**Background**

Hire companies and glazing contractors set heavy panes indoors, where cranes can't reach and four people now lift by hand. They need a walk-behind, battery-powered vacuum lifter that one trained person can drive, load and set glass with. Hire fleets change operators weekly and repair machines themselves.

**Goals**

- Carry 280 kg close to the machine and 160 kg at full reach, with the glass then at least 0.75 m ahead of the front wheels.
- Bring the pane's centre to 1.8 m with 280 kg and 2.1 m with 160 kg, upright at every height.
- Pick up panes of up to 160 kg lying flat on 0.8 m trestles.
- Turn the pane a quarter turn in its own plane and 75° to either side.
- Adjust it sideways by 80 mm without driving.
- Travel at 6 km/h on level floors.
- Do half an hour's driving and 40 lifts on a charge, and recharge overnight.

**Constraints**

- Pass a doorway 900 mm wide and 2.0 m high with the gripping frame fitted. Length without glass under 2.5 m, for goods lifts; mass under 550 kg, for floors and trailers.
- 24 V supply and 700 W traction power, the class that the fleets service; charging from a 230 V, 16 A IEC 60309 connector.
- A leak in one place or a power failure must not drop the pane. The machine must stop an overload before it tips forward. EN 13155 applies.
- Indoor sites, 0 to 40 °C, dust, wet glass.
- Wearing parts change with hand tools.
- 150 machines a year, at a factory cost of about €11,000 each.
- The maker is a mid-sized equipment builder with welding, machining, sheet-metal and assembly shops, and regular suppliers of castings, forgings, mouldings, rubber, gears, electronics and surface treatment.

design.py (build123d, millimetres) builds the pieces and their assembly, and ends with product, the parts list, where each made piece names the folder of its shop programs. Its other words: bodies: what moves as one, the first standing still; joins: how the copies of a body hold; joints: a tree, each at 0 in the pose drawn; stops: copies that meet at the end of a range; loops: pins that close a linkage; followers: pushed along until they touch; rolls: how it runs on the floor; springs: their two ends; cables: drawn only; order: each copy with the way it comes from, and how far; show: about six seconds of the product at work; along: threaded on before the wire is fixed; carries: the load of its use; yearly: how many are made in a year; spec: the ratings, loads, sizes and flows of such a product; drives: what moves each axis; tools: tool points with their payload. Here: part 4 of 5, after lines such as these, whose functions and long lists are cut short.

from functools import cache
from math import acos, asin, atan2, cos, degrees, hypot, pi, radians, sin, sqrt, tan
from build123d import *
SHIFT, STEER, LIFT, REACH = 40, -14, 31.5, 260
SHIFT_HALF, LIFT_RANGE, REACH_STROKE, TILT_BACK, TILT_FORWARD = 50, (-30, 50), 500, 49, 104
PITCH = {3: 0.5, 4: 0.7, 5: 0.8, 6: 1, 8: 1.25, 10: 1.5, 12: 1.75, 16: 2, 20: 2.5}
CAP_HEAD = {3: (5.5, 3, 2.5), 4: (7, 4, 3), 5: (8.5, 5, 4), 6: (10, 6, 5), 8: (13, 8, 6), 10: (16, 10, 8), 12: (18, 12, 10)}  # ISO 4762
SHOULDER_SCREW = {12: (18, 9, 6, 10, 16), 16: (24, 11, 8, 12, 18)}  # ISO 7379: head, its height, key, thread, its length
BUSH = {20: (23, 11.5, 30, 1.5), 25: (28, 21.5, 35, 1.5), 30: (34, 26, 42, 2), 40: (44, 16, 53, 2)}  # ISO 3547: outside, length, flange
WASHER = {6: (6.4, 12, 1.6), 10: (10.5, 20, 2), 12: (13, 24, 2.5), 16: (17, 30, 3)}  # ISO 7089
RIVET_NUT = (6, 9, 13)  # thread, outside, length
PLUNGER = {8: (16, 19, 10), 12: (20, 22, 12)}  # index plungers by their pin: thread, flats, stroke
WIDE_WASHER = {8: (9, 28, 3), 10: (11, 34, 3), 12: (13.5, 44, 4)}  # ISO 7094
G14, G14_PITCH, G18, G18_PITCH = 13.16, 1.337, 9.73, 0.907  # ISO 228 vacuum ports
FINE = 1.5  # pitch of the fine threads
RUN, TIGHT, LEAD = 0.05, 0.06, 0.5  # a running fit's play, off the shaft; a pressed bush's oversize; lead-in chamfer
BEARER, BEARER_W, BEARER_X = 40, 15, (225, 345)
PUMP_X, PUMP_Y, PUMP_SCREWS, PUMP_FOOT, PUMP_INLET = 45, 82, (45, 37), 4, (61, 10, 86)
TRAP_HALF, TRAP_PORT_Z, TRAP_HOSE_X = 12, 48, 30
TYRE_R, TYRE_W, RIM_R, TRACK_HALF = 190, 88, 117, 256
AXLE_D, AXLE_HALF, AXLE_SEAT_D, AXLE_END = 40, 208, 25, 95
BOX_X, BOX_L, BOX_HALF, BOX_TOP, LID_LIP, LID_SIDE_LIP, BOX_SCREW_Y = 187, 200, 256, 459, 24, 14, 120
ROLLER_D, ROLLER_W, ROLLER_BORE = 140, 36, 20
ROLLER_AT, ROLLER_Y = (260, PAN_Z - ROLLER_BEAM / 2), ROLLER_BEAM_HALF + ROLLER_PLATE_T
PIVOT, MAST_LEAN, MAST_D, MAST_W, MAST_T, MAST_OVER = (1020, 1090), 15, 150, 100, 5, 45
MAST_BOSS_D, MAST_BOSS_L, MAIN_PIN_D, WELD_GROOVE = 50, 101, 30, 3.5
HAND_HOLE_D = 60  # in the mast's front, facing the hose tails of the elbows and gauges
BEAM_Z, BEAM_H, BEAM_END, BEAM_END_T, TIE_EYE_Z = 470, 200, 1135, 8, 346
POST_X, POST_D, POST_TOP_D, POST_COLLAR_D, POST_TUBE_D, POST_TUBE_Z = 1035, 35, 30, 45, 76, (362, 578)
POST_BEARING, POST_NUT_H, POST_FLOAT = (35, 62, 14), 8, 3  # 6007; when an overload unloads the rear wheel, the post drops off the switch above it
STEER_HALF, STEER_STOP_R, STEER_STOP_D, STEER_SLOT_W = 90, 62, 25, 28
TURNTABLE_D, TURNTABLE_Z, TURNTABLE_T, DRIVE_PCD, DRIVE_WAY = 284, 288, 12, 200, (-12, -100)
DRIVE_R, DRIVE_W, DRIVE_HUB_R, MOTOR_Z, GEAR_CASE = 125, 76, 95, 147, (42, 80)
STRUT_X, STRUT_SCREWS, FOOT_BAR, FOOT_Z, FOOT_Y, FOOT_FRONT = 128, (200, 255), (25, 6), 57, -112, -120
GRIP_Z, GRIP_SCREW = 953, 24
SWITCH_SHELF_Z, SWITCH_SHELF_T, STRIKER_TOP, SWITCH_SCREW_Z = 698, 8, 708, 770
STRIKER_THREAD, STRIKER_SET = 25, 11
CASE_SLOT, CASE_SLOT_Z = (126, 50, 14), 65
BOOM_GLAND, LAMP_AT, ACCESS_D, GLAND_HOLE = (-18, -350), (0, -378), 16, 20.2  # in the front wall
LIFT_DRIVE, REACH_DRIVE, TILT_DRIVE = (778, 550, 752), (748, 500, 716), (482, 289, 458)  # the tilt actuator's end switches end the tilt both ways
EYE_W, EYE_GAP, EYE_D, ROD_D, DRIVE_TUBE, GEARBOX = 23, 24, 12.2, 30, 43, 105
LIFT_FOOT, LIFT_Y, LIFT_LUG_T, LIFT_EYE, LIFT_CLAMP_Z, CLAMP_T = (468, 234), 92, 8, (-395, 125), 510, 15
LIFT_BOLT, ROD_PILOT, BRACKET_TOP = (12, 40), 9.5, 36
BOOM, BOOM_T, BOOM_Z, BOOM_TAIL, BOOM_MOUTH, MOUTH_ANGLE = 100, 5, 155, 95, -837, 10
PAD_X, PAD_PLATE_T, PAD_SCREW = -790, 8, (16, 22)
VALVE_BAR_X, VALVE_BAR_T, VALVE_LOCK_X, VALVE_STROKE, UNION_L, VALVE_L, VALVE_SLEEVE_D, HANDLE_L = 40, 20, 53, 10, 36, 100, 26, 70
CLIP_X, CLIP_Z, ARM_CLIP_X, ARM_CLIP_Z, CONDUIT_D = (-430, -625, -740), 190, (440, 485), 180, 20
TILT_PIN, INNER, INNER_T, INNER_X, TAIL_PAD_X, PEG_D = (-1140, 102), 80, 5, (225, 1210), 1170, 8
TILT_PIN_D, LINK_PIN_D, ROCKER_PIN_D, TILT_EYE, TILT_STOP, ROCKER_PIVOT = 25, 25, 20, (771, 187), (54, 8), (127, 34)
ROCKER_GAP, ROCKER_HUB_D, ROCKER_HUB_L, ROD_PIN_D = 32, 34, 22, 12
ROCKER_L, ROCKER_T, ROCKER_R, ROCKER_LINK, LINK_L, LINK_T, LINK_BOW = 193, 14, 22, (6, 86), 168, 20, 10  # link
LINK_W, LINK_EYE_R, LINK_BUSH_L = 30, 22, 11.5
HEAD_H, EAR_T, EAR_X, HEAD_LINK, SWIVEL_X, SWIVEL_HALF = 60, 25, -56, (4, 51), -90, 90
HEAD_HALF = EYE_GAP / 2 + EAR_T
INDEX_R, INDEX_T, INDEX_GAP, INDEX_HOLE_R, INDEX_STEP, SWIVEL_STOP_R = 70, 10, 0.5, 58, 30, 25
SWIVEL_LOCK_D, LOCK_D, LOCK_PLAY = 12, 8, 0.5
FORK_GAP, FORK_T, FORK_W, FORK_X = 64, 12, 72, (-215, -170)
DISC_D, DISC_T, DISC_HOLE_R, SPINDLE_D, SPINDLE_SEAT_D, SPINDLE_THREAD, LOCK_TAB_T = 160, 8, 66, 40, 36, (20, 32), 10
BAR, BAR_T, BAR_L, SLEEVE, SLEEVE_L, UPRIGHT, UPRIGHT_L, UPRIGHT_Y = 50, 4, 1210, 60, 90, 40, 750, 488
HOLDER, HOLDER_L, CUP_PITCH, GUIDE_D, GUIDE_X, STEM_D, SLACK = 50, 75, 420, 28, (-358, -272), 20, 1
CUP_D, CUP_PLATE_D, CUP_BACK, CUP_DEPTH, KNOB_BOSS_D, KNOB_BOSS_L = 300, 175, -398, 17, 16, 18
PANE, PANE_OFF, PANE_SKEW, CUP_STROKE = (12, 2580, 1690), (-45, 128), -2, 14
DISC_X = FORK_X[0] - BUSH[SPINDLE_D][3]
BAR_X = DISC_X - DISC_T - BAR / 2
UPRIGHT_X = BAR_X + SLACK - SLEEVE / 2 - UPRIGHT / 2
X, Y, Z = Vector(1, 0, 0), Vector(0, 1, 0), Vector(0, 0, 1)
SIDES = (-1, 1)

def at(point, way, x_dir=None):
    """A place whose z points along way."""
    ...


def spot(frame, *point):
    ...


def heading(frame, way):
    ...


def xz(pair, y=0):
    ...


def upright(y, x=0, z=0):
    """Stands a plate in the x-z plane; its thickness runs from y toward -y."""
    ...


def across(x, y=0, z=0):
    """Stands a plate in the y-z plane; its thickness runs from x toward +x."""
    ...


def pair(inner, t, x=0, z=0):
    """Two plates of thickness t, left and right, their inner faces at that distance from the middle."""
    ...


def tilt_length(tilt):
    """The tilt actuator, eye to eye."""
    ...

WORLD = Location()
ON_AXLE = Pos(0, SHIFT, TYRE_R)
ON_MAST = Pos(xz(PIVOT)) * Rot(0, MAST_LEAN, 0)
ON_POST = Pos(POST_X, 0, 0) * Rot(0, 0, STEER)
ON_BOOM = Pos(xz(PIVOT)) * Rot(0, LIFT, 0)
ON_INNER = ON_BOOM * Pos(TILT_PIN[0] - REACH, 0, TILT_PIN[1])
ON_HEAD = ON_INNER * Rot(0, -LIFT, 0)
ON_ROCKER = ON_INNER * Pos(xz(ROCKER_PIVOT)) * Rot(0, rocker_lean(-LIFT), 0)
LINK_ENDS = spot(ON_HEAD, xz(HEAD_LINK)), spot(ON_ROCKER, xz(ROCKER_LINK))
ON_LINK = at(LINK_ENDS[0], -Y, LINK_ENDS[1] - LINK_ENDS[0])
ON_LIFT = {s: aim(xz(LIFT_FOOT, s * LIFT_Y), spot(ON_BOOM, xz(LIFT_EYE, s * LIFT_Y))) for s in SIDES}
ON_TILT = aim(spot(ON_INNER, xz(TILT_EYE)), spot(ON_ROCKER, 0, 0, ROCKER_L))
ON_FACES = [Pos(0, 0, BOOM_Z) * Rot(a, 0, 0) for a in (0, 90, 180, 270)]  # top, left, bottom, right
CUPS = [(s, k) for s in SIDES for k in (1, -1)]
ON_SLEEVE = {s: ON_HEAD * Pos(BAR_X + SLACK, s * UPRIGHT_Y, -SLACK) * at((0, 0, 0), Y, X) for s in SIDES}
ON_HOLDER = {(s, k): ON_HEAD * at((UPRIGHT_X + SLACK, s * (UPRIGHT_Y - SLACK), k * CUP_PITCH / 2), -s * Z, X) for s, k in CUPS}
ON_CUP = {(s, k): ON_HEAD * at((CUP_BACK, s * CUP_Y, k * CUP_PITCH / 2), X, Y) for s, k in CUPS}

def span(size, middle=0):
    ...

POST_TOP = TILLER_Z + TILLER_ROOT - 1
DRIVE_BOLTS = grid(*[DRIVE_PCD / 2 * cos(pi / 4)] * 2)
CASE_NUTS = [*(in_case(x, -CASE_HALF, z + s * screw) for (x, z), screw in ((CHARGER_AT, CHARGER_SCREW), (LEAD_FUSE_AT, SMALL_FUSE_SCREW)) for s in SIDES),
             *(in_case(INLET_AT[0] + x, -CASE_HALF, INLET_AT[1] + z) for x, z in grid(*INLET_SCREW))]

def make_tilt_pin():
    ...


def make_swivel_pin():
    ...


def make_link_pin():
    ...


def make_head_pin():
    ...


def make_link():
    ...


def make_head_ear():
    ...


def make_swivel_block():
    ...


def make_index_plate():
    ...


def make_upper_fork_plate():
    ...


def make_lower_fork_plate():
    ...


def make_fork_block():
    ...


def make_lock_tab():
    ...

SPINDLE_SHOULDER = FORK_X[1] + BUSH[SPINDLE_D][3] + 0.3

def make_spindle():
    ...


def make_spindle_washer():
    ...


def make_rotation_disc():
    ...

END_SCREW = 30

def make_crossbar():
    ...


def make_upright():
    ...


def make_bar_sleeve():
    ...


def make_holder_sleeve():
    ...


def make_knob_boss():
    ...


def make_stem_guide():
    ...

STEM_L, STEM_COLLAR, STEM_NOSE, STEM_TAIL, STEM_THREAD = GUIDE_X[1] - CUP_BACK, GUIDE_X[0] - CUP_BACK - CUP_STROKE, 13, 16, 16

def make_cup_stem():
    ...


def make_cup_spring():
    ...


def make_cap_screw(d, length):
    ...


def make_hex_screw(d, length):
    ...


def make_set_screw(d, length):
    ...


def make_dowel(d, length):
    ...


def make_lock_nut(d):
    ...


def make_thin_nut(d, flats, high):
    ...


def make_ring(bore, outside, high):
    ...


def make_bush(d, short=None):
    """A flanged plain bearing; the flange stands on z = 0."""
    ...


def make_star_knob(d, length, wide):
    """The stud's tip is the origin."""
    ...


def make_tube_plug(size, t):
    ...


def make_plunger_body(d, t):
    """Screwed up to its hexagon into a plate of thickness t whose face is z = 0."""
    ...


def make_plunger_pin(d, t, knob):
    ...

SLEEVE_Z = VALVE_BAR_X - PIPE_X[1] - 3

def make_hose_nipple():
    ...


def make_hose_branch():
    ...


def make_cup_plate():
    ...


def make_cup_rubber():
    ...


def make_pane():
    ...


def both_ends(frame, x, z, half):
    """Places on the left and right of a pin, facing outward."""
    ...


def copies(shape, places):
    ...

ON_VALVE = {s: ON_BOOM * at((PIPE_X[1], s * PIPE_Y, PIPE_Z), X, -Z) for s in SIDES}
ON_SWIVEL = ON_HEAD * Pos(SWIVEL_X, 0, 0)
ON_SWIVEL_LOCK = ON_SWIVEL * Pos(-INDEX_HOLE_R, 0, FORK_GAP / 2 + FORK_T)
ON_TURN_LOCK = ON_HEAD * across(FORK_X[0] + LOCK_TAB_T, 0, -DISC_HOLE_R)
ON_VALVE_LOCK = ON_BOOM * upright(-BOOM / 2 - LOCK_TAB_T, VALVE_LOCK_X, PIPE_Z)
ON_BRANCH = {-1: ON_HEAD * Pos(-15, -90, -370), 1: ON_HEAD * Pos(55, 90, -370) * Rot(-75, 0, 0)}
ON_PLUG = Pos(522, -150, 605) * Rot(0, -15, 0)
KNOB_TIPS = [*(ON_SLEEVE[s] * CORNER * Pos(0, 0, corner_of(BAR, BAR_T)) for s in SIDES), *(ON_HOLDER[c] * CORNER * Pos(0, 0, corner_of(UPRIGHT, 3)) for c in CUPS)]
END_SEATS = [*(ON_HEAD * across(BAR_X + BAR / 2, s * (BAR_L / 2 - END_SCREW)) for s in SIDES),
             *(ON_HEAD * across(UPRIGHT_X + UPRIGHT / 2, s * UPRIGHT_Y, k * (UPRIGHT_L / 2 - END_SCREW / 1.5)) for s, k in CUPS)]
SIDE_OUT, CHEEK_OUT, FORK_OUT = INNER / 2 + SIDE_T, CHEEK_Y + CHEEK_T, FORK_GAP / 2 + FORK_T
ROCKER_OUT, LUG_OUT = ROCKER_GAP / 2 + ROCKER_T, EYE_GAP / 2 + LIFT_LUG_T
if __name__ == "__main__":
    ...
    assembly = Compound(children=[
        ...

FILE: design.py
        ON_ROCKER * upright(0, 0, ROCKER_L) * make_dowel(ROD_PIN_D, 2 * ROCKER_OUT),  # Rod pin-1
        *copies(make_set_screw(6, 16), [ON_ROCKER * Pos(0, s * (ROCKER_GAP + ROCKER_T) / 2, ROCKER_L + ROD_PIN_D / 2 + 16) for s in SIDES]),  # Rod pin screw
        ON_LINK * make_link(),  # Link-1
        *copies(make_bush(LINK_PIN_D, LINK_BUSH_L), [ON_LINK * at((x, 0, -s * LINK_T / 2), -s * Z) for x in (0, LINK_L) for s in SIDES]),  # Link bush
        ON_ROCKER * upright(0, *ROCKER_LINK) * make_link_pin(),  # Link pin-1

        *copies(make_head_ear(), [ON_HEAD * p for p in pair(EYE_GAP / 2, EAR_T)]),  # Head ear
        ON_SWIVEL * make_swivel_block(),  # Swivel block-1
        ON_SWIVEL * Pos(0, 0, FORK_GAP / 2 - INDEX_GAP - INDEX_T) * make_index_plate(),  # Index plate-1
        *copies(make_bush(TILT_PIN_D), both_ends(ON_HEAD, 0, 0, HEAD_HALF) + [ON_SWIVEL * at(Z * s * HEAD_H / 2, s * Z) for s in SIDES]),  # Head bush
        *copies(make_ring(TILT_PIN_D, 35, 1), both_ends(ON_HEAD, 0, 0, INNER / 2 - 1.2)),  # Shim
        ON_HEAD * upright(0, *HEAD_LINK) * make_head_pin(),  # Head pin-1
        *copies(make_set_screw(6, 10), [ON_HEAD * Pos(HEAD_LINK[0], s * (EYE_GAP + EAR_T) / 2, HEAD_LINK[1] + (LINK_PIN_D - RUN) / 2 + 10) for s in SIDES]),  # Set screw
        ON_INNER * upright(0) * make_tilt_pin(),  # Tilt pin-1
        ON_SWIVEL * make_swivel_pin(),  # Swivel pin-1
        *copies(make_ring(*WIDE_WASHER[12]), both_ends(ON_INNER, 0, 0, SIDE_OUT) + [ON_SWIVEL * at(Z * s * FORK_OUT, s * Z) for s in SIDES]),  # Pin washer
        *copies(make_hex_screw(12, 25), both_ends(ON_INNER, 0, 0, SIDE_OUT + 4) + [ON_SWIVEL * at(Z * s * (FORK_OUT + 4), s * Z) for s in SIDES]),  # Pin screw
        ON_SWIVEL * at((SWIVEL_STOP_R, 0, -HEAD_H / 2), -Z) * make_cap_screw(8, 12),  # Swivel stop-1
        ON_SWIVEL * Pos(0, 0, FORK_GAP / 2) * make_upper_fork_plate(),  # Upper fork plate-1
        ON_SWIVEL * Pos(0, 0, -FORK_OUT) * make_lower_fork_plate(),  # Lower fork plate-1
        ON_HEAD * across(FORK_X[0]) * make_fork_block(),  # Fork block-1

        ON_TURN_LOCK * Pos(0, 0, -LOCK_TAB_T) * make_lock_tab(),  # Lock tab-1
        *copies(make_bush(SPINDLE_D), [ON_HEAD * at(X * x, s * X) for x, s in zip(FORK_X, SIDES)]),  # Spindle bush
        ON_SWIVEL_LOCK * make_plunger_body(SWIVEL_LOCK_D, FORK_T),  # Swivel lock-1
        ON_SWIVEL_LOCK * make_plunger_pin(SWIVEL_LOCK_D, FORK_T, 26),  # Swivel lock pin-1
        ON_TURN_LOCK * make_plunger_body(LOCK_D, LOCK_TAB_T),  # Rotation lock-1
        ON_TURN_LOCK * make_plunger_pin(LOCK_D, LOCK_TAB_T, 22),  # Rotation lock pin-1

        ON_HEAD * at(X * BAR_X, Y, X) * make_crossbar(),  # Crossbar-1
        ON_HEAD * across(BAR_X - BAR / 2) * make_spindle(),  # Spindle-1
        ON_HEAD * across(DISC_X - DISC_T) * make_rotation_disc(),  # Rotation disc-1
        ON_HEAD * across(SPINDLE_SHOULDER) * make_spindle_washer(),  # Spindle washer-1
        ON_HEAD * across(SPINDLE_SHOULDER + 6) * make_lock_nut(SPINDLE_THREAD[0]),  # Spindle nut-1
        *copies(make_bar_sleeve(), ON_SLEEVE.values()),  # Bar sleeve
        *copies(make_upright(), [ON_HEAD * Pos(UPRIGHT_X, s * UPRIGHT_Y, 0) for s in SIDES]),  # Upright
        *copies(make_holder_sleeve(), ON_HOLDER.values()),  # Holder sleeve
        *copies(make_stem_guide(), [p * Pos(0, 0, GUIDE_X[0] - CUP_BACK) for p in ON_CUP.values()]),  # Stem guide
        *copies(make_knob_boss(), [p * Pos(0, 0, 3) for p in KNOB_TIPS]),  # Knob boss
        *copies(make_star_knob(10, 28, 58), KNOB_TIPS),  # Hand screw
        *copies(make_tube_plug(BAR, BAR_T), both_ends(ON_HEAD, BAR_X, 0, BAR_L / 2)),  # Crossbar plug
        *copies(make_tube_plug(UPRIGHT, 3), [ON_HEAD * at((UPRIGHT_X, s * UPRIGHT_Y, k * UPRIGHT_L / 2), k * Z, X) for s, k in CUPS]),  # Upright plug
        *copies(make_ring(*RIVET_NUT), [p * Pos(0, 0, -RIVET_NUT[2]) for p in END_SEATS]),  # Rivet nut
        *copies(make_cap_screw(6, 16), END_SEATS),  # End stop
        *copies(make_cup_stem(), ON_CUP.values()),  # Cup stem
        *copies(make_cup_spring(), ON_CUP.values()),  # Cup spring
        *copies(make_ring(*WASHER[STEM_THREAD]), [p * Pos(0, 0, STEM_L) for p in ON_CUP.values()]),  # Stem washer
        *copies(make_thin_nut(STEM_THREAD, 24, 8), [p * Pos(0, 0, STEM_L + WASHER[STEM_THREAD][2]) for p in ON_CUP.values()]),  # Stem nut
        *copies(make_hose_nipple(), [p * Pos(0, 0, STEM_L + STEM_TAIL) for p in ON_CUP.values()]),  # Hose nipple
        *copies(make_cup_plate(), ON_CUP.values()),  # Cup plate
        *copies(make_cup_rubber(), ON_CUP.values()),  # Cup rubber
        *copies(make_hose_branch(), ON_BRANCH.values()),  # Hose branch
        ON_HEAD * Pos(CUP_BACK - CUP_DEPTH, *PANE_OFF) * Rot(PANE_SKEW, 0, 0) * make_pane(),  # Glass pane-1
    ])

# The product
GREY, RED, BLACK, ZINC = "#a9a9a7 paint", "#c8262e paint", "black paint", "zinc steel"
S355, S235, DC01, ALLOY = "structural steel S355", "mild steel S235", "steel DC01", "alloy steel 42CrMo4"
LIFT_FORCE, REACH_FORCE, TILT_FORCE, SHIFT_FORCE = 10000, 10000, 20000, 2500
LIFT_SPEED, REACH_SPEED, TILT_SPEED, SHIFT_SPEED = 12, 12, 5.5, 8
PAYLOAD = 280


def xyz(point):
    return [round(v, 4) for v in Vector(point)]


def each(name, *numbers):
    return [f"{name}-{n}" for n in numbers]


def upto(name, last, first=1):
    return each(name, *range(first, last + 1))


def nth(n, names):
    return [f"{name}-{n}" for name in names.split(", ")]


def made(material, finish, names, **more):
    return {name: {"folder": name.lower().replace(" ", "_"), "material": material, "finish": finish, **more} for name in names.split(", ")}


def standard(size, names, finish=ZINC):
    return {name: {"bought": size, "finish": finish} for name in names.split(", ")}


def unit(sold_as, *parts):
    """The parts of a bought unit: name, finish, material, grams and threads."""
    return {name: {"bought": sold_as, "finish": finish, "material": material, "grams": grams, **({"threads": threads} if threads else {})} for name, finish, material, grams, *threads in parts}


def thread(male, d, pitch, length, start=(0, 0, 0), way=Z):
    return {"male": male, "d": d, "pitch": pitch, "from": xyz(start), "to": xyz(Vector(start) + way * length)}


def actuator(name, sizes, force, speed, amps, housing, tube, rod):
    return unit(f"linear actuator 24 V {amps} A {force} N {speed} mm/s, stroke {sizes[1]}, with brake, end switches and Hall sensors",
                (f"{name} actuator housing", BLACK, "aluminium", housing), (f"{name} actuator tube", "aluminium", "aluminium", tube),
                (f"{name} actuator wiper", "black plastic", "PA6", 30), (f"{name} actuator rod", "chrome", "stainless steel", rod))


def plunger(name, d, t, knob, kind="with rest position"):
    size, flats, stroke = PLUNGER[d]
    return unit(f"index plunger M{size}x1.5 {kind}, hardened pin {d}, stroke {stroke}, thread {t}, knob {knob}",
                (name, ZINC, "steel", 2 * size, thread(True, size, FINE, -t)), (f"{name} pin", "black plastic", "steel", 3 * d))


def shoulder_screw(d, length, names, grams):
    size, tail = SHOULDER_SCREW[d][3:]
    return unit(f"shoulder screw ISO 7379, {d} x {length}, M{size}, 12.9",
                *((name, "blackened steel", "steel", grams, thread(True, size, PITCH[size], -tail, (0, 0, -length))) for name in names.split(", ")))


def bush(d, names, short=None):
    return {name: {"bought": f"flanged composite plain bearing ISO 3547, {d} x {BUSH[d][0]} x {short or BUSH[d][1]}", "finish": "bronze", "material": "bronze"} for name in names.split(", ")}


def joined(how, piece, *others):
    return [[other, piece, how] for group in others for other in ([group] if isinstance(group, str) else group)]


def joint(name, kind, on, moves, frame, axis, limits=None, point=(0, 0, 0), **more):
    limits = {"range": [round(v, 2) for v in limits]} if limits else {}
    return {"name": name, "type": kind, "on": on, "moves": moves, "at": xyz(spot(frame, point)), "axis": xyz(heading(frame, axis)), **limits, **more}


def ends(name, limits, low, high=None):
    return [{"joint": name, "at": round(value, 2), "between": between} for value, between in zip(limits, (low, high or low))]


def lever_arm(pivot, frame):
    """The distance from a pivot to the line of an actuator or link, in metres."""
    return abs((pivot - frame.position).cross(heading(frame, Z)).Y) / 1000


def put(way, travel, *steps):
    """One step for each copy, or list of copies, that comes from this side; a list of moves is a path."""
    way = {"path": [xyz(move) for move in way]} if isinstance(way, list) else {"from": xyz(way), "travel": travel}
    return [{"put": [step] if isinstance(step, str) else step, **way} for step in steps]


def from_sides(travel, *lists):
    """Odd copies come from the left, even ones from the right."""
    return [step for names in lists for step in put(-Y, travel, names[::2]) + put(Y, travel, names[1::2])]


def group(name, first, *steps):
    return [{"group": name, "steps": [{"put": [first] if isinstance(first, str) else first}, *steps]}]


NAMED_SIDES = [(1, -1, "left"), (2, 1, "right")]
PORT = thread(True, G14, G14_PITCH, -8)
ACTUATOR = "{0} actuator housing, {0} actuator tube, {0} actuator wiper, {0} actuator rod"
LIFT_PARTS, REACH_PARTS, TILT_PARTS = [nth(n, ACTUATOR.format("Lift")) for n in (1, 2)], nth(1, ACTUATOR.format("Telescope")), nth(1, ACTUATOR.format("Tilt"))
GRIP_PARTS = [*nth(1, "Tiller head, Belly button, Horn key"), *upto("Throttle", 2)]

# Socket cap screws are 12.9, the others 8.8. All that have no lock nut go in with threadlocker, and lock nuts on pivots are only drawn snug. 42CrMo4 is bought quenched and tempered.
PIECES = {
    **made(S355, GREY, "Floor plate, Left wall, Right wall, Nose plate, Bulkhead, Axle boss, Shift lug, Screw tab, Cross plate, Lift lug, Tank tube, Tank end, Tank socket, Roller beam, Roller plate"),
    **made(S355, GREY, "Mast, Mast cap, Mast boss, Rear beam, Beam end, Post tube, Steering stop, Weight pin, Weight spacer, Switch shelf, Switch plate, Case rail"),
    **made(S355, GREY, "Outer boom, Boom cap, Packer, Left cheek, Right cheek, Cheek boss, Rod boss, Rod bracket, Rod gusset, Pad plate, Pipe post, Hoist eye, Lock plate, Inner boom, Left side plate, Right side plate, Side boss"),
    **made(S235, GREY, "Deck, Pump shelf, Tiller block, Tiller cheek, Tiller end, Guard strut, Foot guard, Vacuum pipe, Saddle"),
    **made(DC01, GREY, "Battery tray, Box front, Box rear, Box lid, Hood, Hood side, Left mudguard, Right mudguard, Control box, Case lid, Canopy, Pendant tray"),
    **made(S355, GREY, "Bearer", threads=[thread(False, 6, PITCH[6], -12, (0, y, BEARER / 2)) for y in (-BOX_SCREW_Y, 0, BOX_SCREW_Y)]),
    **made(S235, RED, "Counterweight"),
    **made(S355, BLACK, "Turntable"),
    **made(S355, BLACK, "Steering post", threads=[thread(False, 10, PITCH[10], -18, (0, 0, POST_TOP))]),
    **made(S235, ZINC, "Axle collar, Shift arm, Wheel spacer, Bearing spacer, Battery clamp, Roller sleeve, Panel, Keeper, Stop block, Spindle washer, Spring seat"),
    **made(S355, ZINC, "Striker", threads=[thread(True, 10, PITCH[10], -STRIKER_THREAD)]),
    **made(S355, ZINC, "Valve bar, Valve handle, Cup stem"),
    **made(S355, ZINC, "Rocker plate, Rocker hub, Rocker web, Head ear, Swivel block, Index plate, Upper fork plate, Lower fork plate, Fork block, Lock tab"),
    **made(S355, ZINC, "Crossbar, Spindle, Rotation disc, Bar sleeve, Upright, Holder sleeve, Stem guide, Knob boss"),
    **made(ALLOY, "chrome", "Axle"),
    **made(ALLOY, ZINC, "Main pin, Tilt pin, Swivel pin, Rocker pin, Link pin, Head pin, Link"),
    **made("aluminium 6061-T6", "aluminium", "Front clamp, Rear clamp"),
    **made("acetal (POM)", "white plastic", "Mouth pad, Tail pad, Roller"),
    **made("rubber NBR", "black rubber", "Battery mat"),
    **made("foam", "black rubber", "Lid gasket"),
    **made("stainless steel 304", "stainless steel", "Cup spring, Pad shim"),
    **made("spring steel", "blackened steel", "Post spring"),
    **made("FR4", "green plastic", "Relay board"),
    **standard("ISO4762 M3x6", "Board screw"), **standard("ISO4762 M4x35", "Switch screw"), **standard("ISO4762 M8x12", "Swivel stop"),
    **standard("ISO4762 M6x16", "End stop"), **standard("ISO4762 M6x35", "Clamp screw"), **standard("ISO4762 M5x70", "Saddle screw"),
    **standard("ISO4762 M8x25", "Tiller head screw"), **standard("ISO4762 M8x70", "Tiller bolt", "blackened steel"), **standard("ISO4762 M12x35", "Shift eye screw"),
    **standard("ISO4762 M12x55", "Roller screw", "blackened steel"), **standard("ISO4762 M5x25", "Stop block screw"), **standard("ISO4032 M5", "Stop block nut"),
    **standard("ISO4026 M6x16", "Rod pin screw"), **standard("ISO4762 M12x110", "Eye bolt", "blackened steel"), **standard("ISO4762 M12x140", "Cheek bolt", "blackened steel"),
    **standard("STUD M4x10", "Fuse stud"), **standard("ISO10511 M4", "Fuse nut"), **standard("ISO7380 M4x8", "Unit screw, Panel screw, Charger screw, Coupler screw"),
    **standard("ISO7380 M5x10", "Isolator screw, Receiver screw, Clip screw"), **standard("ISO7380 M5x12", "Pump screw"), **standard("ISO7380 M8x20", "Strut screw"),
    **standard("ISO7380 M6x10", "Deck screw, Tray screw, Lid screw"), **standard("ISO7380 M8x16", "Pad screw"), **standard("ISO2338 8x8", "Pad peg", "steel"),
    **standard("ISO4017 M6x10", "Case screw, Hood screw"), **standard("ISO4017 M8x16", "Keeper screw"), **standard("ISO4017 M8x20", "Small pin screw, Tilt stop screw"), **standard("ISO7380 M10x16", "Link pin screw"), **standard("ISO4017 M10x25", "Shift rod screw"),
    **standard("ISO4017 M10x30", "Drive screw"), **standard("ISO4017 M12x25", "Main pin screw, Pin screw"), **standard("ISO4017 M12x30", "Weight screw"),
    **standard("ISO7040 M6", "Tie rod nut"), **standard("ISO7040 M8", "Tiller nut"), **standard("ISO7040 M10", "Lift foot nut"), **standard("ISO7040 M12", "Cheek nut, Eye nut"),
    **standard("ISO7040 M20", "Spindle nut"), **standard("ISO4035 M10", "Striker nut"), **standard("ISO4035 M16x1.5", "Stem nut"),
    **standard("ISO7089 M6", "Case washer"), **standard("ISO7089 M10", "Lift foot washer"), **standard("ISO7089 M16", "Stem washer"),
    **standard("ISO4026 M6x8", "Sleeve screw"), **standard("ISO4026 M6x10", "Set screw"), **standard("ROD M6x205", "Tie rod"), **standard("GLAND M16", "Gland", "black plastic"),
    **standard("CLINCH M4", "Case nut"), **standard("CLINCH M5", "Isolator nut, Pump nut"), **standard("CLINCH M6", "Lid nut"),
    **standard("STANDOFF M4x6", "Panel standoff"), **standard("STANDOFF M3x8", "Board standoff"), **standard("BEARING 6205", "Wheel bearing inner, Wheel bearing outer", "steel"),
    **bush(AXLE_D, "Axle bush, Spindle bush"), **bush(MAIN_PIN_D, "Main bush"), **bush(TILT_PIN_D, "Head bush"), **bush(ROCKER_PIN_D, "Rocker bush"), **bush(LINK_PIN_D, "Link bush", LINK_BUSH_L),
    **shoulder_screw(*LIFT_BOLT, "Lift rod bolt, Lift foot bolt", 58),
    **unit("wide washer ISO 7094, 12", ("Weight washer", ZINC, "steel", 43), ("Pin washer", ZINC, "steel", 43), ("Eye washer", ZINC, "steel", 43)),
    **unit(f"hardened pin ISO 8734, {ROD_PIN_D} x {2 * ROCKER_OUT:g}", ("Rod pin", "steel", "steel", 53)),
    **unit("wide washer ISO 7094, 10", ("Link pin washer", ZINC, "steel", 19)),
    **unit("wide washer ISO 7094, 8", ("Small pin washer", ZINC, "steel", 13)),
    **unit("blind rivet nut M6, flush head, for a hole of 9", ("Rivet nut", ZINC, "steel", 4, thread(False, 6, PITCH[6], RIVET_NUT[2]))),
    **unit("shim washer DIN 988, 25 x 35 x 1", ("Shim", "steel", "steel", 4)),
    **unit("ball bearing 6007-2RS, 35 x 62 x 14", ("Post bearing inner", "steel", "steel", 60), ("Post bearing outer", "steel", "steel", 100)),
    **unit("shaft nut DIN 981 KM 7, M35x1.5", ("Post nut", "steel", "steel", 60, thread(False, POST_D, FINE, POST_NUT_H))),
    **unit("cap nut DIN 917 M24x2", ("Wheel nut", ZINC, "steel", 200, thread(False, 24, 2, 26))),
    **unit("lock nut M16x1.5 for a cable gland", ("Gland nut", "black plastic", "PA6", 2, thread(False, 16, FINE, 5))),
    **unit("lock nut M20x1.5 for a cable gland", ("Large gland nut", "black plastic", "PA6", 3, thread(False, 20, FINE, 5))),
    **unit(f"conduit gland M20x1.5, IP66, for conduit {CONDUIT_D}", ("Conduit gland", "black plastic", "PA6", 14, thread(True, 20, FINE, -10))),
    **unit("cable gland M20x1.5, IP66, with an insert for three cables", ("Boom gland", "black plastic", "PA6", 14, thread(True, 20, FINE, -10))),
    **unit("star knob M10 x 28", ("Hand screw", "black plastic", "PA6", 55, thread(True, 10, PITCH[10], 28))),
    **unit("star knob M6 x 10", ("Lid knob", "black plastic", "PA6", 12, thread(True, 6, PITCH[6], 10))),
    **unit("ball knob DIN 319, 20, M6", ("Ball knob", "black plastic", "bakelite", 6, thread(False, 6, PITCH[6], 10))),
    **unit("ribbed plug for square tube 50 x 4", ("Crossbar plug", "black plastic", "HDPE", 14)),
    **unit("ribbed plug for square tube 40 x 3", ("Upright plug", "black plastic", "HDPE", 9)),
    **unit("snap-in grommet 44, wall 5", ("Large grommet", "black rubber", "rubber", 6)),
    **unit("snap-in grommet 30, wall 5", ("Small grommet", "black rubber", "rubber", 4)),
    **unit(f"snap-in blanking plug {HAND_HOLE_D}, wall 5", ("Mast plug", "black rubber", "rubber", 14)),
    **unit(f"snap-in sealing plug {ACCESS_D}, wall 2", ("Access plug", "black rubber", "rubber", 1)),
    **unit(f"snap-in grommet for a slot {CASE_SLOT[0]} x {CASE_SLOT[1]}, wall 2", ("Slot grommet", "black rubber", "rubber", 12)),
    **unit(f"conduit clip {CONDUIT_D}", ("Conduit clip", "black plastic", "PA6", 5)),
    **plunger("Valve lock", LOCK_D, LOCK_TAB_T, 32, "without rest position"),  # it springs back, so the release takes two hands
    **plunger("Swivel lock", SWIVEL_LOCK_D, FORK_T, 26), **plunger("Rotation lock", LOCK_D, LOCK_TAB_T, 22),
    **unit("puncture-proof wheel 380 x 88 on a steel rim, for two 6205, 700 kg", ("Rim", "#c4c6c8 paint", "steel", 2800), ("Tyre", "black rubber", "rubber", 5200)),
    **unit("wheel drive: DC gear motor 24 V 700 W, 24:1, spring-applied brake, wheel 250 x 76",
           ("Drive housing", BLACK, "aluminium", 19000, *(thread(False, 10, PITCH[10], -20, (x, y, TURNTABLE_Z)) for x, y in DRIVE_BOLTS),
            *(thread(False, 8, PITCH[8], -18, (STRUT_X, sum(GEAR_CASE) / 2, z), X) for z in STRUT_SCREWS)), ("Drive wheel", "black rubber", "rubber", 3500)),
    **unit("tiller head 24 V with throttle, belly switch, horn and battery gauge",
           ("Tiller head", "#2b2c2e plastic", "PA6", 1400, *(thread(False, 8, PITCH[8], 18, (0, 0, s * GRIP_SCREW), X) for s in SIDES)),
           ("Throttle", "#f07818 plastic", "PA6", 40), ("Belly button", "#c0281e plastic", "PA6", 80), ("Horn key", "#f07818 plastic", "PA6", 5)),
    **actuator("Lift", LIFT_DRIVE, LIFT_FORCE, LIFT_SPEED, 15, 3800, 900, 2200), **actuator("Telescope", REACH_DRIVE, REACH_FORCE, REACH_SPEED, 15, 3800, 850, 2100),
    **actuator("Tilt", TILT_DRIVE, TILT_FORCE, TILT_SPEED, 15, 4600, 500, 1600),  # the same motor, geared down further onto a ball screw
    **unit(f"linear actuator 24 V 4 A {SHIFT_FORCE} N {SHIFT_SPEED} mm/s, stroke 100, self-locking, with end switches",
           ("Shift actuator case", BLACK, "aluminium", 1300), ("Shift actuator rod", "chrome", "stainless steel", 350, thread(False, 10, PITCH[10], -20))),
    **unit("diaphragm vacuum pump 24 V 3 A, 35 L/min, to -90 kPa, with silencer and sleeved rubber feet", ("Vacuum pump", BLACK, "aluminium", 1700, thread(False, G14, G14_PITCH, -9, PUMP_INLET, X))),
    **unit("vacuum filter and water trap G1/4 with non-return valve and switch port, for hose 8",
           ("Water trap", "black plastic", "PA6", 110, PORT, thread(False, G14, G14_PITCH, 9, (-TRAP_HALF, 0, TRAP_PORT_Z), X))),
    **unit("drain plug G1/4 with sealing ring", ("Drain plug", "nickel", "brass", 18, PORT)),
    **unit("push-in swivel elbow G1/4 for hose 8", ("Elbow", "nickel", "brass", 35, PORT)),
    **unit("bulkhead swivel elbow G1/4, with a tail for hose 8 behind, for hose 10 in front", ("Mast elbow", "nickel", "brass", 45, PORT)),
    **unit("swept swivel elbow G1/4 for hose 10", ("Tail elbow", "nickel", "brass", 60, PORT)),
    **unit("vacuum switch G1/4, 24 V, on at -75 kPa, off at -80 kPa", ("Vacuum switch", "black plastic", "brass", 70, PORT)),
    **unit("in-line vacuum switch 24 V for pipe 14, G1/4: one contact closed beyond -70 kPa, one short of -5 kPa",
           ("Valve union", "nickel", "brass", 80, thread(False, G14, G14_PITCH, -9, (0, 0, UNION_L))), ("Grip switch", "black plastic", "PA6", 15)),
    **unit("vacuum gauge 40, 0 to -1 bar, on a bulkhead swivel elbow G1/4 with a tail for hose 8", ("Gauge", "chrome", "brass", 115, PORT)),
    **unit("straight-through quick coupling for pipe 14 and hose 10", ("Hose coupling", "brass", "brass", 90)),
    **unit("3/2 hand slide valve G1/4", ("Slide valve", "nickel", "brass", 100, thread(True, G14, G14_PITCH, -8, (0, 0, UNION_L)), thread(False, G14, G14_PITCH, -9, (0, 0, VALVE_L))),
           ("Valve sleeve", "#3050a8 paint", "aluminium", 20)),
    **unit("push-in nipple R1/8, sealing in its taper thread, for hose 10", ("Hose nipple", "nickel", "brass", 15, thread(True, G18, G18_PITCH, -7))),
    **unit("push-in Y branch for hose 10", ("Hose branch", "nickel", "brass", 35)),
    # At -70 kPa, where the alarm starts, a cup is good for 140 kg, so the two cups of either circuit carry the rated load.
    **unit(f"suction cup 300, 120 kg in shear at -60 kPa, M{STEM_THREAD}x1.5",
           ("Cup plate", "aluminium", "aluminium", 750, thread(False, STEM_THREAD, FINE, -11, (0, 0, -3))), ("Cup rubber", "#3a3c42 rubber", "rubber", 800)),
    **unit("sealed lead-acid battery 12 V 62 Ah", ("Battery", "black plastic", "PP", 17500)),
    **unit("battery isolator 24 V 150 A", ("Isolator", "black plastic", "PA6", 130), ("Isolator key", "#c0281e plastic", "PA6", 10)),
    **unit("fuse holder with strip fuse 125 A", ("Main fuse", "black plastic", "PA6", 45)),
    **unit("fuse holder with blade fuse 15 A", ("Branch fuse", "black plastic", "PA6", 30)),
    **unit("sealed fuse holder with blade fuse 10 A", ("Charger fuse", "black plastic", "PA6", 20)),
    **unit("four-way fuse box 24 V with blade fuses 40 A, 20 A, 20 A and 7.5 A", ("Actuator fuse", "black plastic", "PA6", 45)),
    **unit("H-bridge actuator controller 24 V 20 A with soft start and current limit", ("Actuator controller", "black plastic", "PA6", 90)),
    **unit("synchronising controller for two actuators with Hall sensors, 24 V 2 x 20 A", ("Lift controller", "black plastic", "PA6", 190)),
    **unit("traction controller 24 V 70 A with brake output and creep-speed input", ("Traction controller", "black plastic", "aluminium", 330)),
    **unit("contactor 24 V 150 A", ("Contactor", "black plastic", "PA6", 260)),
    **unit("battery charger 230 V to 24 V 8 A, IP67, class II, with mains fuse and drive-inhibit contact", ("Charger", "#1565c0 paint", "aluminium", 1400)),
    **unit("mains inlet and coupler IEC 60309, 230 V 16 A, with cord grip", ("Mains coupler", "#1f6fb5 plastic", "PA6", 320)),
    **unit("mains plug CEE 7/7, 230 V 16 A", ("Mains plug", "black plastic", "PVC", 45)),
    **unit("emergency stop 22, 24 V 6 A, two break contacts", ("Stop switch", "#e8c020 plastic", "PA6", 35, thread(True, 22, FINE, -14)), ("Stop button", "#c0281e plastic", "PA6", 12)),
    **unit("signal lamp 22, 9 to 30 V, red, green and amber, with sounder 90 dB, IP65", ("Signal lamp", "#c0281e plastic", "PC", 25, thread(True, 22, FINE, -14))),
    **unit("ring nut M22x1.5 for a panel switch", *((name, "black plastic", "PA6", 2, thread(False, 22, FINE, 6)) for name in ("Stop switch nut", "Lamp nut"))),
    **unit("limit switch EN 50047 with plunger, 24 V 3 A", ("Overload switch", "#22305c plastic", "PA6", 70), ("Switch plunger", "steel", "steel", 10)),
    **unit("radio receiver 24 V, eight relay outputs on three commons, start and stop relays", ("Receiver", "black plastic", "ABS", 200)),
    **unit("whip antenna 433 MHz, M5", ("Antenna", "black plastic", "stainless steel", 20, thread(True, 5, PITCH[5], -5))),
    **unit("control pendant 24 V, eight keys on three commons, start key and latching stop key", ("Pendant", "#e8b820 plastic", "ABS", 450)),
    "Glass pane": {"bought": f"toughened glass {PANE[1]} x {PANE[2]} x {PANE[0]}", "finish": "#5aa596 glass", "material": "glass", "prop": True},  # held by the vacuum
}

BODIES = {
    "chassis": ["Floor plate-1"],
    "axle": [*nth(1, "Axle, Axle collar, Shift arm, Shift actuator rod, Shift rod screw"), *upto("Wheel spacer", 4), *upto("Bearing spacer", 2), *upto("Wheel bearing inner", 4), *upto("Wheel nut", 2)],
    **{f"{side} wheel": [*nth(n, "Rim, Tyre"), *each("Wheel bearing outer", 2 * n - 1, 2 * n)] for n, s, side in NAMED_SIDES},
    **{f"{side} {name}": [f"{piece}-{n}"] for n, s, side in NAMED_SIDES for name, piece in (("roller", "Roller"), ("lift rod", "Lift actuator rod"))},
    "post rings": [*upto("Post bearing inner", 2), *nth(1, "Spring seat, Post spring")],
    "overload plunger": ["Switch plunger-1"],
    "steering": [*nth(1, "Steering post, Turntable, Striker, Striker nut, Drive housing, Guard strut, Foot guard, Tiller block, Tiller end, Tiller bolt, Tiller nut"), *GRIP_PARTS,
                 *upto("Post nut", 2), *upto("Drive screw", 4), *upto("Strut screw", 2), *upto("Tiller cheek", 2), *upto("Tiller head screw", 2)],
    "drive wheel": ["Drive wheel-1"],
    "lift actuators": [*LIFT_PARTS[0][:3], *LIFT_PARTS[1][:3], *nth(1, "Front clamp, Rear clamp"), *upto("Clamp screw", 4)],
    "outer boom": [*nth(1, "Outer boom, Boom cap, Left cheek, Right cheek, Hoist eye, Lock plate, Pendant tray, Main pin, Cheek bolt, Cheek nut, Saddle, Valve lock, Antenna, Receiver, Pendant"), *REACH_PARTS[:3],
                   *(c for n in (1, 2) for c in nth(n, "Packer, Cheek boss, Rod boss, Rod bracket, Rod gusset, Pipe post, Vacuum pipe, Keeper, Main pin screw, Keeper screw, Saddle screw, Hose coupling, Valve union, Grip switch, Slide valve, Tail elbow, Receiver screw, Lift rod bolt")),
                   *upto("Mouth pad", 8), *upto("Pad shim", 8), *upto("Pad plate", 4), *upto("Pad screw", 16), *upto("Conduit clip", 3), *upto("Clip screw", 3)],
    "release": [*nth(1, "Valve bar, Valve handle, Ball knob"), *upto("Valve sleeve", 2), *upto("Sleeve screw", 2)],
    "release lock": ["Valve lock pin-1"],
    "inner boom": [*nth(1, "Inner boom, Left side plate, Right side plate, Tilt pin, Rocker pin"), REACH_PARTS[3], *upto("Side boss", 4), *each("Conduit clip", 4, 5), *each("Clip screw", 4, 5),
                   *upto("Tail pad", 8), *upto("Pad shim", 16, 9), *upto("Pad peg", 16),
                   *(c for n in (1, 2) for c in nth(n, "Eye bolt, Eye nut, Stop block, Stop block screw, Stop block nut, Tilt stop screw, Small pin washer, Small pin screw, Pin washer, Pin screw, Shim"))],
    "tilt actuator": TILT_PARTS[:3],
    "tilt rod": TILT_PARTS[3:],
    "rocker": [*nth(1, "Rocker web, Rod pin, Link pin"), *(c for n in (1, 2) for c in nth(n, "Rocker plate, Rocker hub, Rocker bush, Link pin washer, Link pin screw, Eye washer, Rod pin screw"))],
    "link": ["Link-1", *upto("Link bush", 4)],
    "head": [*nth(1, "Swivel block, Index plate, Head pin, Swivel stop"), *upto("Head ear", 2), *upto("Head bush", 4), *upto("Set screw", 2)],
    "fork": [*nth(1, "Upper fork plate, Lower fork plate, Fork block, Lock tab, Swivel pin, Swivel lock, Rotation lock"), *upto("Spindle bush", 2), *each("Pin washer", 3, 4), *each("Pin screw", 3, 4)],
    "swivel lock": ["Swivel lock pin-1"],
    "rotation lock": ["Rotation lock pin-1"],
    "yoke": [*nth(1, "Crossbar, Spindle, Rotation disc, Spindle washer, Spindle nut"), *upto("Crossbar plug", 2), *upto("End stop", 2), *upto("Rivet nut", 2), "Glass pane-1"],
    **{f"{side} upright": [*nth(n, "Bar sleeve, Upright, Knob boss"), *each("Upright plug", 2 * n - 1, 2 * n), *nth(2 * n + 1, "End stop, Rivet nut"), *nth(2 * n + 2, "End stop, Rivet nut")] for n, s, side in NAMED_SIDES},
    **{f"holder {n}": [*nth(n, "Holder sleeve, Stem guide, Cup spring"), f"Knob boss-{n + 2}"] for n in range(1, 5)},
    **{f"cup {n}": nth(n, "Cup stem, Stem washer, Stem nut, Hose nipple, Cup plate, Cup rubber") for n in range(1, 5)},
    **{f"hand screw {n}": [f"Hand screw-{n}"] for n in range(1, 7)},
    **{f"{side} branch": [f"Hose branch-{n}"] for n, s, side in NAMED_SIDES},
    "mains plug": ["Mains plug-1"],
}

# Welds are MAG fillets, a flush groove weld round the mast's boss, and TIG on sheet and on the vacuum tanks and pipes.
JOINS = [
    *joined("weld", "Floor plate-1", nth(1, "Left wall, Right wall, Nose plate, Bulkhead, Mast, Roller beam"), upto("Tank tube", 2)),
    *(j for n, s, side in NAMED_SIDES for j in joined("weld", f"{side.capitalize()} wall-1", nth(1, "Nose plate, Bulkhead, Cross plate, Mast, Axle boss"), upto("Bearer", 2),
                                                      each("Screw tab", *range(n, 9, 2)))),
    *joined("weld", "Left wall-1", "Shift lug-1"),
    *joined("weld", "Cross plate-1", upto("Lift lug", 4)),
    *joined("weld", "Mast-1", nth(1, "Mast cap, Mast boss, Rear beam, Switch shelf, Switch plate"), upto("Weight pin", 2), upto("Case rail", 2)),
    *joined("weld", "Rear beam-1", nth(1, "Beam end, Post tube, Steering stop"), each("Weight pin", 3, 4)),
    *joined("weld", "Switch shelf-1", "Switch plate-1"),
    *joined("weld", "Battery tray-1", nth(1, "Box front, Box rear")),
    *joined("weld", "Hood-1", upto("Hood side", 2)),
    *joined("weld", "Turntable-1", "Steering post-1"),
    *joined("weld", "Guard strut-1", "Foot guard-1"),
    *joined("weld", "Control box-1", "Canopy-1", upto("Screw tab", 14, 9)),
    *joined("weld", "Outer boom-1", nth(1, "Boom cap, Hoist eye, Lock plate"), upto("Packer", 2), upto("Rod boss", 2), upto("Rod bracket", 2), upto("Pipe post", 2)),
    *joined("weld", "Right cheek-1", "Pendant tray-1"),
    *joined("weld", "Valve bar-1", "Valve handle-1"),
    *joined("weld", "Swivel block-1", "Index plate-1", upto("Head ear", 2)),
    *joined("weld", "Fork block-1", nth(1, "Upper fork plate, Lower fork plate")),
    *joined("weld", "Lower fork plate-1", "Lock tab-1"),
    *joined("weld", "Crossbar-1", nth(1, "Spindle, Rotation disc")),
    *(j for n, s, side in NAMED_SIDES for j in [
        *joined("weld", f"Tank tube-{n}", each("Tank end", 2 * n - 1, 2 * n), upto("Tank socket", 4 * n, 4 * n - 3)),
        *joined("weld", f"Hood side-{n}", f"{side.capitalize()} mudguard-1"),
        *joined("weld", "Roller beam-1", f"Roller plate-{n}"),
        *joined("weld", f"Tiller cheek-{n}", nth(1, "Tiller block, Tiller end")),
        *joined("weld", f"{side.capitalize()} cheek-1", nth(n, "Packer, Cheek boss")),
        *joined("weld", f"Rod gusset-{n}", "Outer boom-1", nth(n, "Rod boss, Rod bracket")),
        *joined("weld", f"Vacuum pipe-{n}", upto("Pipe post", 2)),
        *joined("weld", f"{side.capitalize()} side plate-1", "Inner boom-1", each("Side boss", n, n + 2)),
        *joined("weld", f"Rocker plate-{n}", "Rocker web-1", f"Rocker hub-{n}"),
        *joined("weld", f"Bar sleeve-{n}", nth(n, "Upright, Knob boss")),
        *joined("press", f"Rim-{n}", each("Wheel bearing outer", 2 * n - 1, 2 * n)),
        *joined("press", f"Rocker hub-{n}", f"Rocker bush-{n}"),
        *joined("press", f"Head ear-{n}", f"Head bush-{n}"),
        *joined("press", f"Upright-{n}", each("Upright plug", 2 * n - 1, 2 * n)),
        *joined("crimp", "Crossbar-1", f"Rivet nut-{n}"),
        *joined("crimp", f"Upright-{n}", each("Rivet nut", 2 * n + 1, 2 * n + 2)),
        *joined("crimp", f"Vacuum pipe-{n}", nth(n, "Hose coupling, Valve union"))]),
    *(j for n in range(1, 5) for j in joined("weld", f"Holder sleeve-{n}", f"Stem guide-{n}", f"Knob boss-{n + 2}")),
    *joined("press", "Axle boss-1", upto("Axle bush", 2)),
    *joined("press", "Mast boss-1", upto("Main bush", 2)),
    *joined("press", "Post tube-1", upto("Post bearing outer", 2)),
    *joined("press", "Pump shelf-1", upto("Pump nut", 8)),
    *joined("press", "Box rear-1", "Lid nut-1", upto("Isolator nut", 2), upto("Fuse stud", 6)),
    *joined("press", "Control box-1", upto("Panel standoff", 4), upto("Case nut", len(CASE_NUTS))),
    *joined("press", "Panel-1", upto("Board standoff", 4)),
    *joined("press", "Inner boom-1", upto("Pad peg", 16)),
    *(j for n in range(1, 9) for j in joined("press", f"Tail pad-{n}", each("Pad peg", 2 * n - 1, 2 * n))),
    *joined("press", "Link-1", upto("Link bush", 4)),
    *joined("press", "Swivel block-1", each("Head bush", 3, 4)),
    *joined("press", "Fork block-1", upto("Spindle bush", 2)),
    *joined("press", "Crossbar-1", upto("Crossbar plug", 2)),
    *joined("snap", "Mast-1", upto("Large grommet", 2), upto("Small grommet", 2), upto("Mast plug", 2)),
    *joined("snap", "Control box-1", "Slot grommet-1", upto("Access plug", 4)),
    *joined("glue", "Case lid-1", "Lid gasket-1"),
    *joined("rests", "Pendant tray-1", "Pendant-1"),
]

SHIFT_RANGE, STEER_RANGE, SWIVEL_RANGE = span(2 * SHIFT_HALF, -SHIFT), span(2 * STEER_HALF, -STEER), span(2 * SWIVEL_HALF)
UPRIGHT_RANGE = (DISC_D / 2 + SLEEVE_L / 2 - UPRIGHT_Y, BAR_L / 2 - END_SCREW - CAP_HEAD[6][0] / 2 - SLEEVE_L / 2 - UPRIGHT_Y)
HOLDER_RANGE = {k: (SLEEVE / 2 - k * SLACK + HOLDER_L / 2 - CUP_PITCH / 2, UPRIGHT_L / 2 - END_SCREW / 1.5 - CAP_HEAD[6][0] / 2 - HOLDER_L / 2 - CUP_PITCH / 2) for k in SIDES}
HOLDERS = [(n, s, k, "left" if s < 0 else "right") for n, (s, k) in enumerate(CUPS, 1)]
PULLED, SWIVEL_PULLED, LOOSE, UNSCREWED = PLUNGER[LOCK_D][2], PLUNGER[SWIVEL_LOCK_D][2], 360, 15 * 360

JOINTS = [
    joint("steering", "hinge", "chassis", "post rings", ON_POST, Z, STEER_RANGE, (0, 0, POST_TUBE_Z[0])),
    joint("post float", "slide", "post rings", "steering", ON_POST, -Z, (0, POST_FLOAT), (0, 0, BEAM_Z), holds_by="load"),
    joint("overload plunger", "slide", "chassis", "overload plunger", ON_POST, -Z, (0, POST_FLOAT), (0, 0, STRIKER_TOP)),
    joint("travel", "hinge", "steering", "drive wheel", ON_POST, -Y, None, (0, 0, DRIVE_R)),
    joint("side shift", "slide", "chassis", "axle", ON_AXLE, Y, SHIFT_RANGE),
    joint("lift", "hinge", "chassis", "outer boom", ON_BOOM, Y, [a - LIFT for a in LIFT_RANGE]),
    joint("telescope", "slide", "outer boom", "inner boom", ON_BOOM, -X, (-REACH, REACH_STROKE - REACH), (PAD_X, 0, BOOM_Z)),
    joint("tilt", "hinge", "inner boom", "head", ON_HEAD, Y, (LIFT - TILT_FORWARD, LIFT + TILT_BACK)),
    joint("swivel", "hinge", "head", "fork", ON_SWIVEL, Z, SWIVEL_RANGE, after={"swivel lock": SWIVEL_PULLED}, holds_by=["Swivel lock pin-1", "Index plate-1"]),
    joint("rotation", "hinge", "fork", "yoke", ON_HEAD, X, None, (FORK_X[0], 0, 0), after={"rotation lock": PULLED}, holds_by=["Rotation lock pin-1", "Rotation disc-1"]),  # no stop; the hoses allow half a turn each way
    joint("swivel lock", "slide", "fork", "swivel lock", ON_SWIVEL_LOCK, Z, (0, SWIVEL_PULLED), holds_by=nth(1, "Swivel lock, Swivel lock pin")),
    joint("rotation lock", "slide", "fork", "rotation lock", ON_TURN_LOCK, Z, (0, PULLED), holds_by=nth(1, "Rotation lock, Rotation lock pin")),
    joint("release lock", "slide", "outer boom", "release lock", ON_VALVE_LOCK, Z, (0, PULLED), holds_by=nth(1, "Valve lock, Valve lock pin")),
    joint("release", "slide", "outer boom", "release", ON_VALVE[-1], Z, (0, VALVE_STROKE), (0, 0, SLEEVE_Z), after={"release lock": PULLED}, holds_by=nth(1, "Valve lock pin, Valve bar")),
    joint("lift actuators", "hinge", "chassis", "lift actuators", WORLD, Y, None, xz(LIFT_FOOT)),
    joint("tilt actuator", "hinge", "inner boom", "tilt actuator", ON_INNER, Y, None, xz(TILT_EYE)),
    joint("tilt rod", "slide", "tilt actuator", "tilt rod", ON_TILT, Z, None, (0, 0, TILT_DRIVE[2]), holds_by=TILT_PARTS[::3]),
    joint("rocker", "hinge", "inner boom", "rocker", ON_ROCKER, Y),
    joint("link", "hinge", "head", "link", ON_HEAD, Y, None, xz(HEAD_LINK)),
    *(j for n, s, side in NAMED_SIDES for j in [
        joint(f"{side} lift rod", "slide", "lift actuators", f"{side} lift rod", ON_LIFT[s], Z, None, (0, 0, LIFT_DRIVE[2]), holds_by=LIFT_PARTS[n - 1][::3]),
        joint(f"{side} wheel", "hinge", "axle", f"{side} wheel", ON_AXLE, -Y, None, (0, s * TRACK_HALF, 0)),
        joint(f"{side} roller", "hinge", "chassis", f"{side} roller", WORLD, Y, None, xz(ROLLER_AT, s * (ROLLER_Y + ROLLER_W / 2))),
        joint(f"{side} upright", "slide", "yoke", f"{side} upright", ON_SLEEVE[s], s * Z, UPRIGHT_RANGE, after={f"hand screw {n}": LOOSE}, holds_by=[f"Hand screw-{n}", "Crossbar-1"]),
        joint(f"hand screw {n}", "screw", f"{side} upright", f"hand screw {n}", KNOB_TIPS[n - 1], Z, (0, UNSCREWED), pitch=PITCH[10], comes_out=True)]),
    *(j for n, s, k, side in HOLDERS for j in [
        joint(f"holder {n}", "slide", f"{side} upright", f"holder {n}", ON_HOLDER[s, k], -s * k * Z, HOLDER_RANGE[k], holds_by=[f"Hand screw-{n + 2}", f"Upright-{(n + 1) // 2}"],
              after={f"hand screw {n + 2}": LOOSE, f"hand screw {n + k + 2}": LOOSE, f"holder {n + k}": CUP_D / 6}),
        joint(f"hand screw {n + 2}", "screw", f"holder {n}", f"hand screw {n + 2}", KNOB_TIPS[n + 1], Z, (0, UNSCREWED), pitch=PITCH[10], comes_out=True),
        joint(f"cup {n}", "slide", f"holder {n}", f"cup {n}", ON_CUP[s, k], Z, (0, CUP_STROKE), (0, 0, STEM_L / 2))]),
    *(joint(f"{side} branch", "ball", "yoke", f"{side} branch", ON_BRANCH[s], X, slack=True) for n, s, side in NAMED_SIDES),
    joint("mains plug", "ball", "chassis", "mains plug", ON_PLUG, Z, slack=True),
]

STOPS = [
    *ends("steering", STEER_RANGE, nth(1, "Steering stop, Turntable")),
    *ends("post float", (0, POST_FLOAT), nth(1, "Steering post, Spring seat"), ["Post nut-1", "Post bearing inner-2"]),
    *ends("side shift", SHIFT_RANGE, ["Shift arm-1", "Axle bush-2"], ["Axle collar-1", "Axle bush-1"]),
    *ends("swivel", SWIVEL_RANGE, nth(1, "Swivel stop, Lower fork plate")),
    *ends("release", (0, VALVE_STROKE), nth(1, "Valve sleeve, Slide valve")),
    *(e for n, s, side in NAMED_SIDES for e in ends(f"{side} upright", UPRIGHT_RANGE, [f"Bar sleeve-{n}", "Rotation disc-1"], nth(n, "Bar sleeve, End stop"))),
    *(e for n, s, k, side in HOLDERS for e in ends(f"holder {n}", HOLDER_RANGE[k], [f"Holder sleeve-{n}", f"Bar sleeve-{(n + 1) // 2}"], [f"Holder sleeve-{n}", f"End stop-{n + 2}"])
      + ends(f"cup {n}", (0, CUP_STROKE), nth(n, "Stem washer, Stem guide"), nth(n, "Cup stem, Stem guide"))),
]

LOOPS = [
    *({"between": [f"{side} lift rod", "outer boom"], "at": xyz(spot(ON_BOOM, xz(LIFT_EYE, s * LIFT_Y))), "axis": xyz(Y)} for n, s, side in NAMED_SIDES),
    {"between": ["tilt rod", "rocker"], "at": xyz(spot(ON_ROCKER, 0, 0, ROCKER_L)), "axis": xyz(Y)},
    {"between": ["link", "rocker"], "at": xyz(LINK_ENDS[1]), "axis": xyz(Y)},
]

LIFT_ARM = lever_arm(xz(PIVOT), ON_LIFT[1])
TILT_ARM = (tilt_length(TILT_BACK - 1) - tilt_length(TILT_BACK)) / radians(1) / 1000


def drive(name, by, rated, speed, peak=1.25):
    return {"joint": name, "by": by, "rated": round(rated), "peak": round(rated * peak), "speed": round(speed, 1), "brake": True}


DRIVES = [
    drive("travel", nth(1, "Drive housing, Drive wheel"), 48, degrees(6e6 / 3600 / DRIVE_R), 70 / 37),  # 6 km/h; the controller limits the peak to 70 A
    drive("side shift", nth(1, "Shift actuator case, Shift actuator rod"), SHIFT_FORCE, SHIFT_SPEED),
    drive("lift", LIFT_PARTS[0][::3], 2 * LIFT_FORCE * LIFT_ARM, degrees(LIFT_SPEED / 1000 / LIFT_ARM)),  # both actuators; the lever, 337 as drawn, runs from 267 to 412
    drive("telescope", REACH_PARTS[::3], REACH_FORCE, REACH_SPEED),
    # The tilt is rated fully back. The lever is 84 there, 127 as drawn and 46 fully forward, where it gives 920 N m for the 730 that 280 kg asks.
    drive("tilt", TILT_PARTS[::3], TILT_FORCE * TILT_ARM, degrees(TILT_SPEED / 1000 / TILT_ARM)),
]

MAST_X, MAST_Z, BOOM_X, BOOM_UP, POST_BACK = heading(ON_MAST, X), heading(ON_MAST, Z), heading(ON_BOOM, X), heading(ON_BOOM, Z), heading(ON_POST, X)
POST_SIDE, PAD_WAYS = heading(ON_POST, Y), [heading(ON_BOOM * face, Z) for face in ON_FACES]

CHASSIS_STEPS = [
    {"put": ["Floor plate-1"]},
    *group("roller beam", "Roller beam-1", *from_sides(20, upto("Roller plate", 2))), *put(-Z, 30, "@roller beam"),
    *group("mast", "Mast-1", *put(MAST_Z, 30, "Mast cap-1"), *put(Y, 120, "Mast boss-1"), *put(-MAST_X, 30, upto("Case rail", 2)),
           *group("rear beam", "Rear beam-1", *put(Z, 230, "Post tube-1"), *put(-Z, 30, "Steering stop-1"), *put(X, 30, "Beam end-1")), *put(X, 60, "@rear beam", "Switch shelf-1"),
           *put(Y, 60, "Switch plate-1"), *from_sides(30, upto("Weight pin", 4))),
    *put(Z, 30, "@mast"),
    *(step for n, s, side in NAMED_SIDES for step in [
        *group(f"{side} tank", f"Tank tube-{n}", *put(-X, 20, f"Tank end-{2 * n - 1}"), *put(X, 20, f"Tank end-{2 * n}"), *put(Z, 20, upto("Tank socket", 4 * n - 1, 4 * n - 3)), *put(-Z, 20, f"Tank socket-{4 * n}")),
        *put(Z, 30, f"@{side} tank"),
        *group(f"{side} wall", f"{side.capitalize()} wall-1", *put(-s * Y, 30, each("Screw tab", *range(n, 9, 2))),
               *(put(Y, 30, "Shift lug-1") if s < 0 else []))]),
    *put(-Y, 200, "@left wall"), *put(Y, 200, "@right wall"), *put(-Y, 330, "Axle boss-1"),
    *put(Z, 160, nth(1, "Nose plate, Bulkhead")),
    *group("cross plate", "Cross plate-1", *put(Z, 30, upto("Lift lug", 4))), *put(Z, 60, "@cross plate", upto("Bearer", 2)),
    *from_sides(40, upto("Axle bush", 2), upto("Main bush", 2)),
    *put(-MAST_X, 20, upto("Large grommet", 2)), *put(MAST_X, 12, upto("Small grommet", 2)),
    *put([Z * 10, X * 15, Z * 100], 0, upto("Elbow", 2)), *put([Z * 10, -X * 15, Z * 100], 0, upto("Elbow", 6, 3)), *put(-Z, 30, upto("Drain plug", 2)),
    *put(Z, 30, "Deck-1"), *put(Z, 20, upto("Deck screw", 4)),
]

AXLE_STEPS = [
    *put(Z, 120, nth(1, "Shift actuator case, Shift actuator rod")), *put(Z, 80, "Shift eye screw-1"),
    *put(-Y, 520, "Axle-1"), *put(-Y, 110, "Axle collar-1"), *put(Y, 110, "Shift arm-1"), *put(Y, 40, "Shift rod screw-1"),
    *group("shelf", "Pump shelf-1", *put(-Z, 20, upto("Pump nut", 8))), *put(Z, 30, "@shelf"), *put(Z, 20, upto("Deck screw", 8, 5), upto("Vacuum pump", 2), upto("Pump screw", 8)),
    *put(X, 20, upto("Water trap", 2)), *put(Z, 20, upto("Vacuum switch", 2)),
    *group("hood", "Hood-1", *from_sides(30, upto("Hood side", 2), nth(1, "Left mudguard, Right mudguard"))), *put(Z, 200, "@hood"), *from_sides(20, upto("Hood screw", 4)),
    *(step for n, s, side in NAMED_SIDES for step in [
        *put(s * Y, 60, f"Roller-{n}", f"Roller sleeve-{n}", f"Roller screw-{n}"),
        *group(f"{side} wheel", nth(n, "Rim, Tyre"), *put(-s * Y, 30, nth(2 * n - 1, "Wheel bearing inner, Wheel bearing outer")),
               *put(s * Y, 60, f"Bearing spacer-{n}", nth(2 * n, "Wheel bearing inner, Wheel bearing outer"))),
        *put(s * Y, 120, f"Wheel spacer-{2 * n - 1}", f"@{side} wheel", f"Wheel spacer-{2 * n}", f"Wheel nut-{n}")]),
]
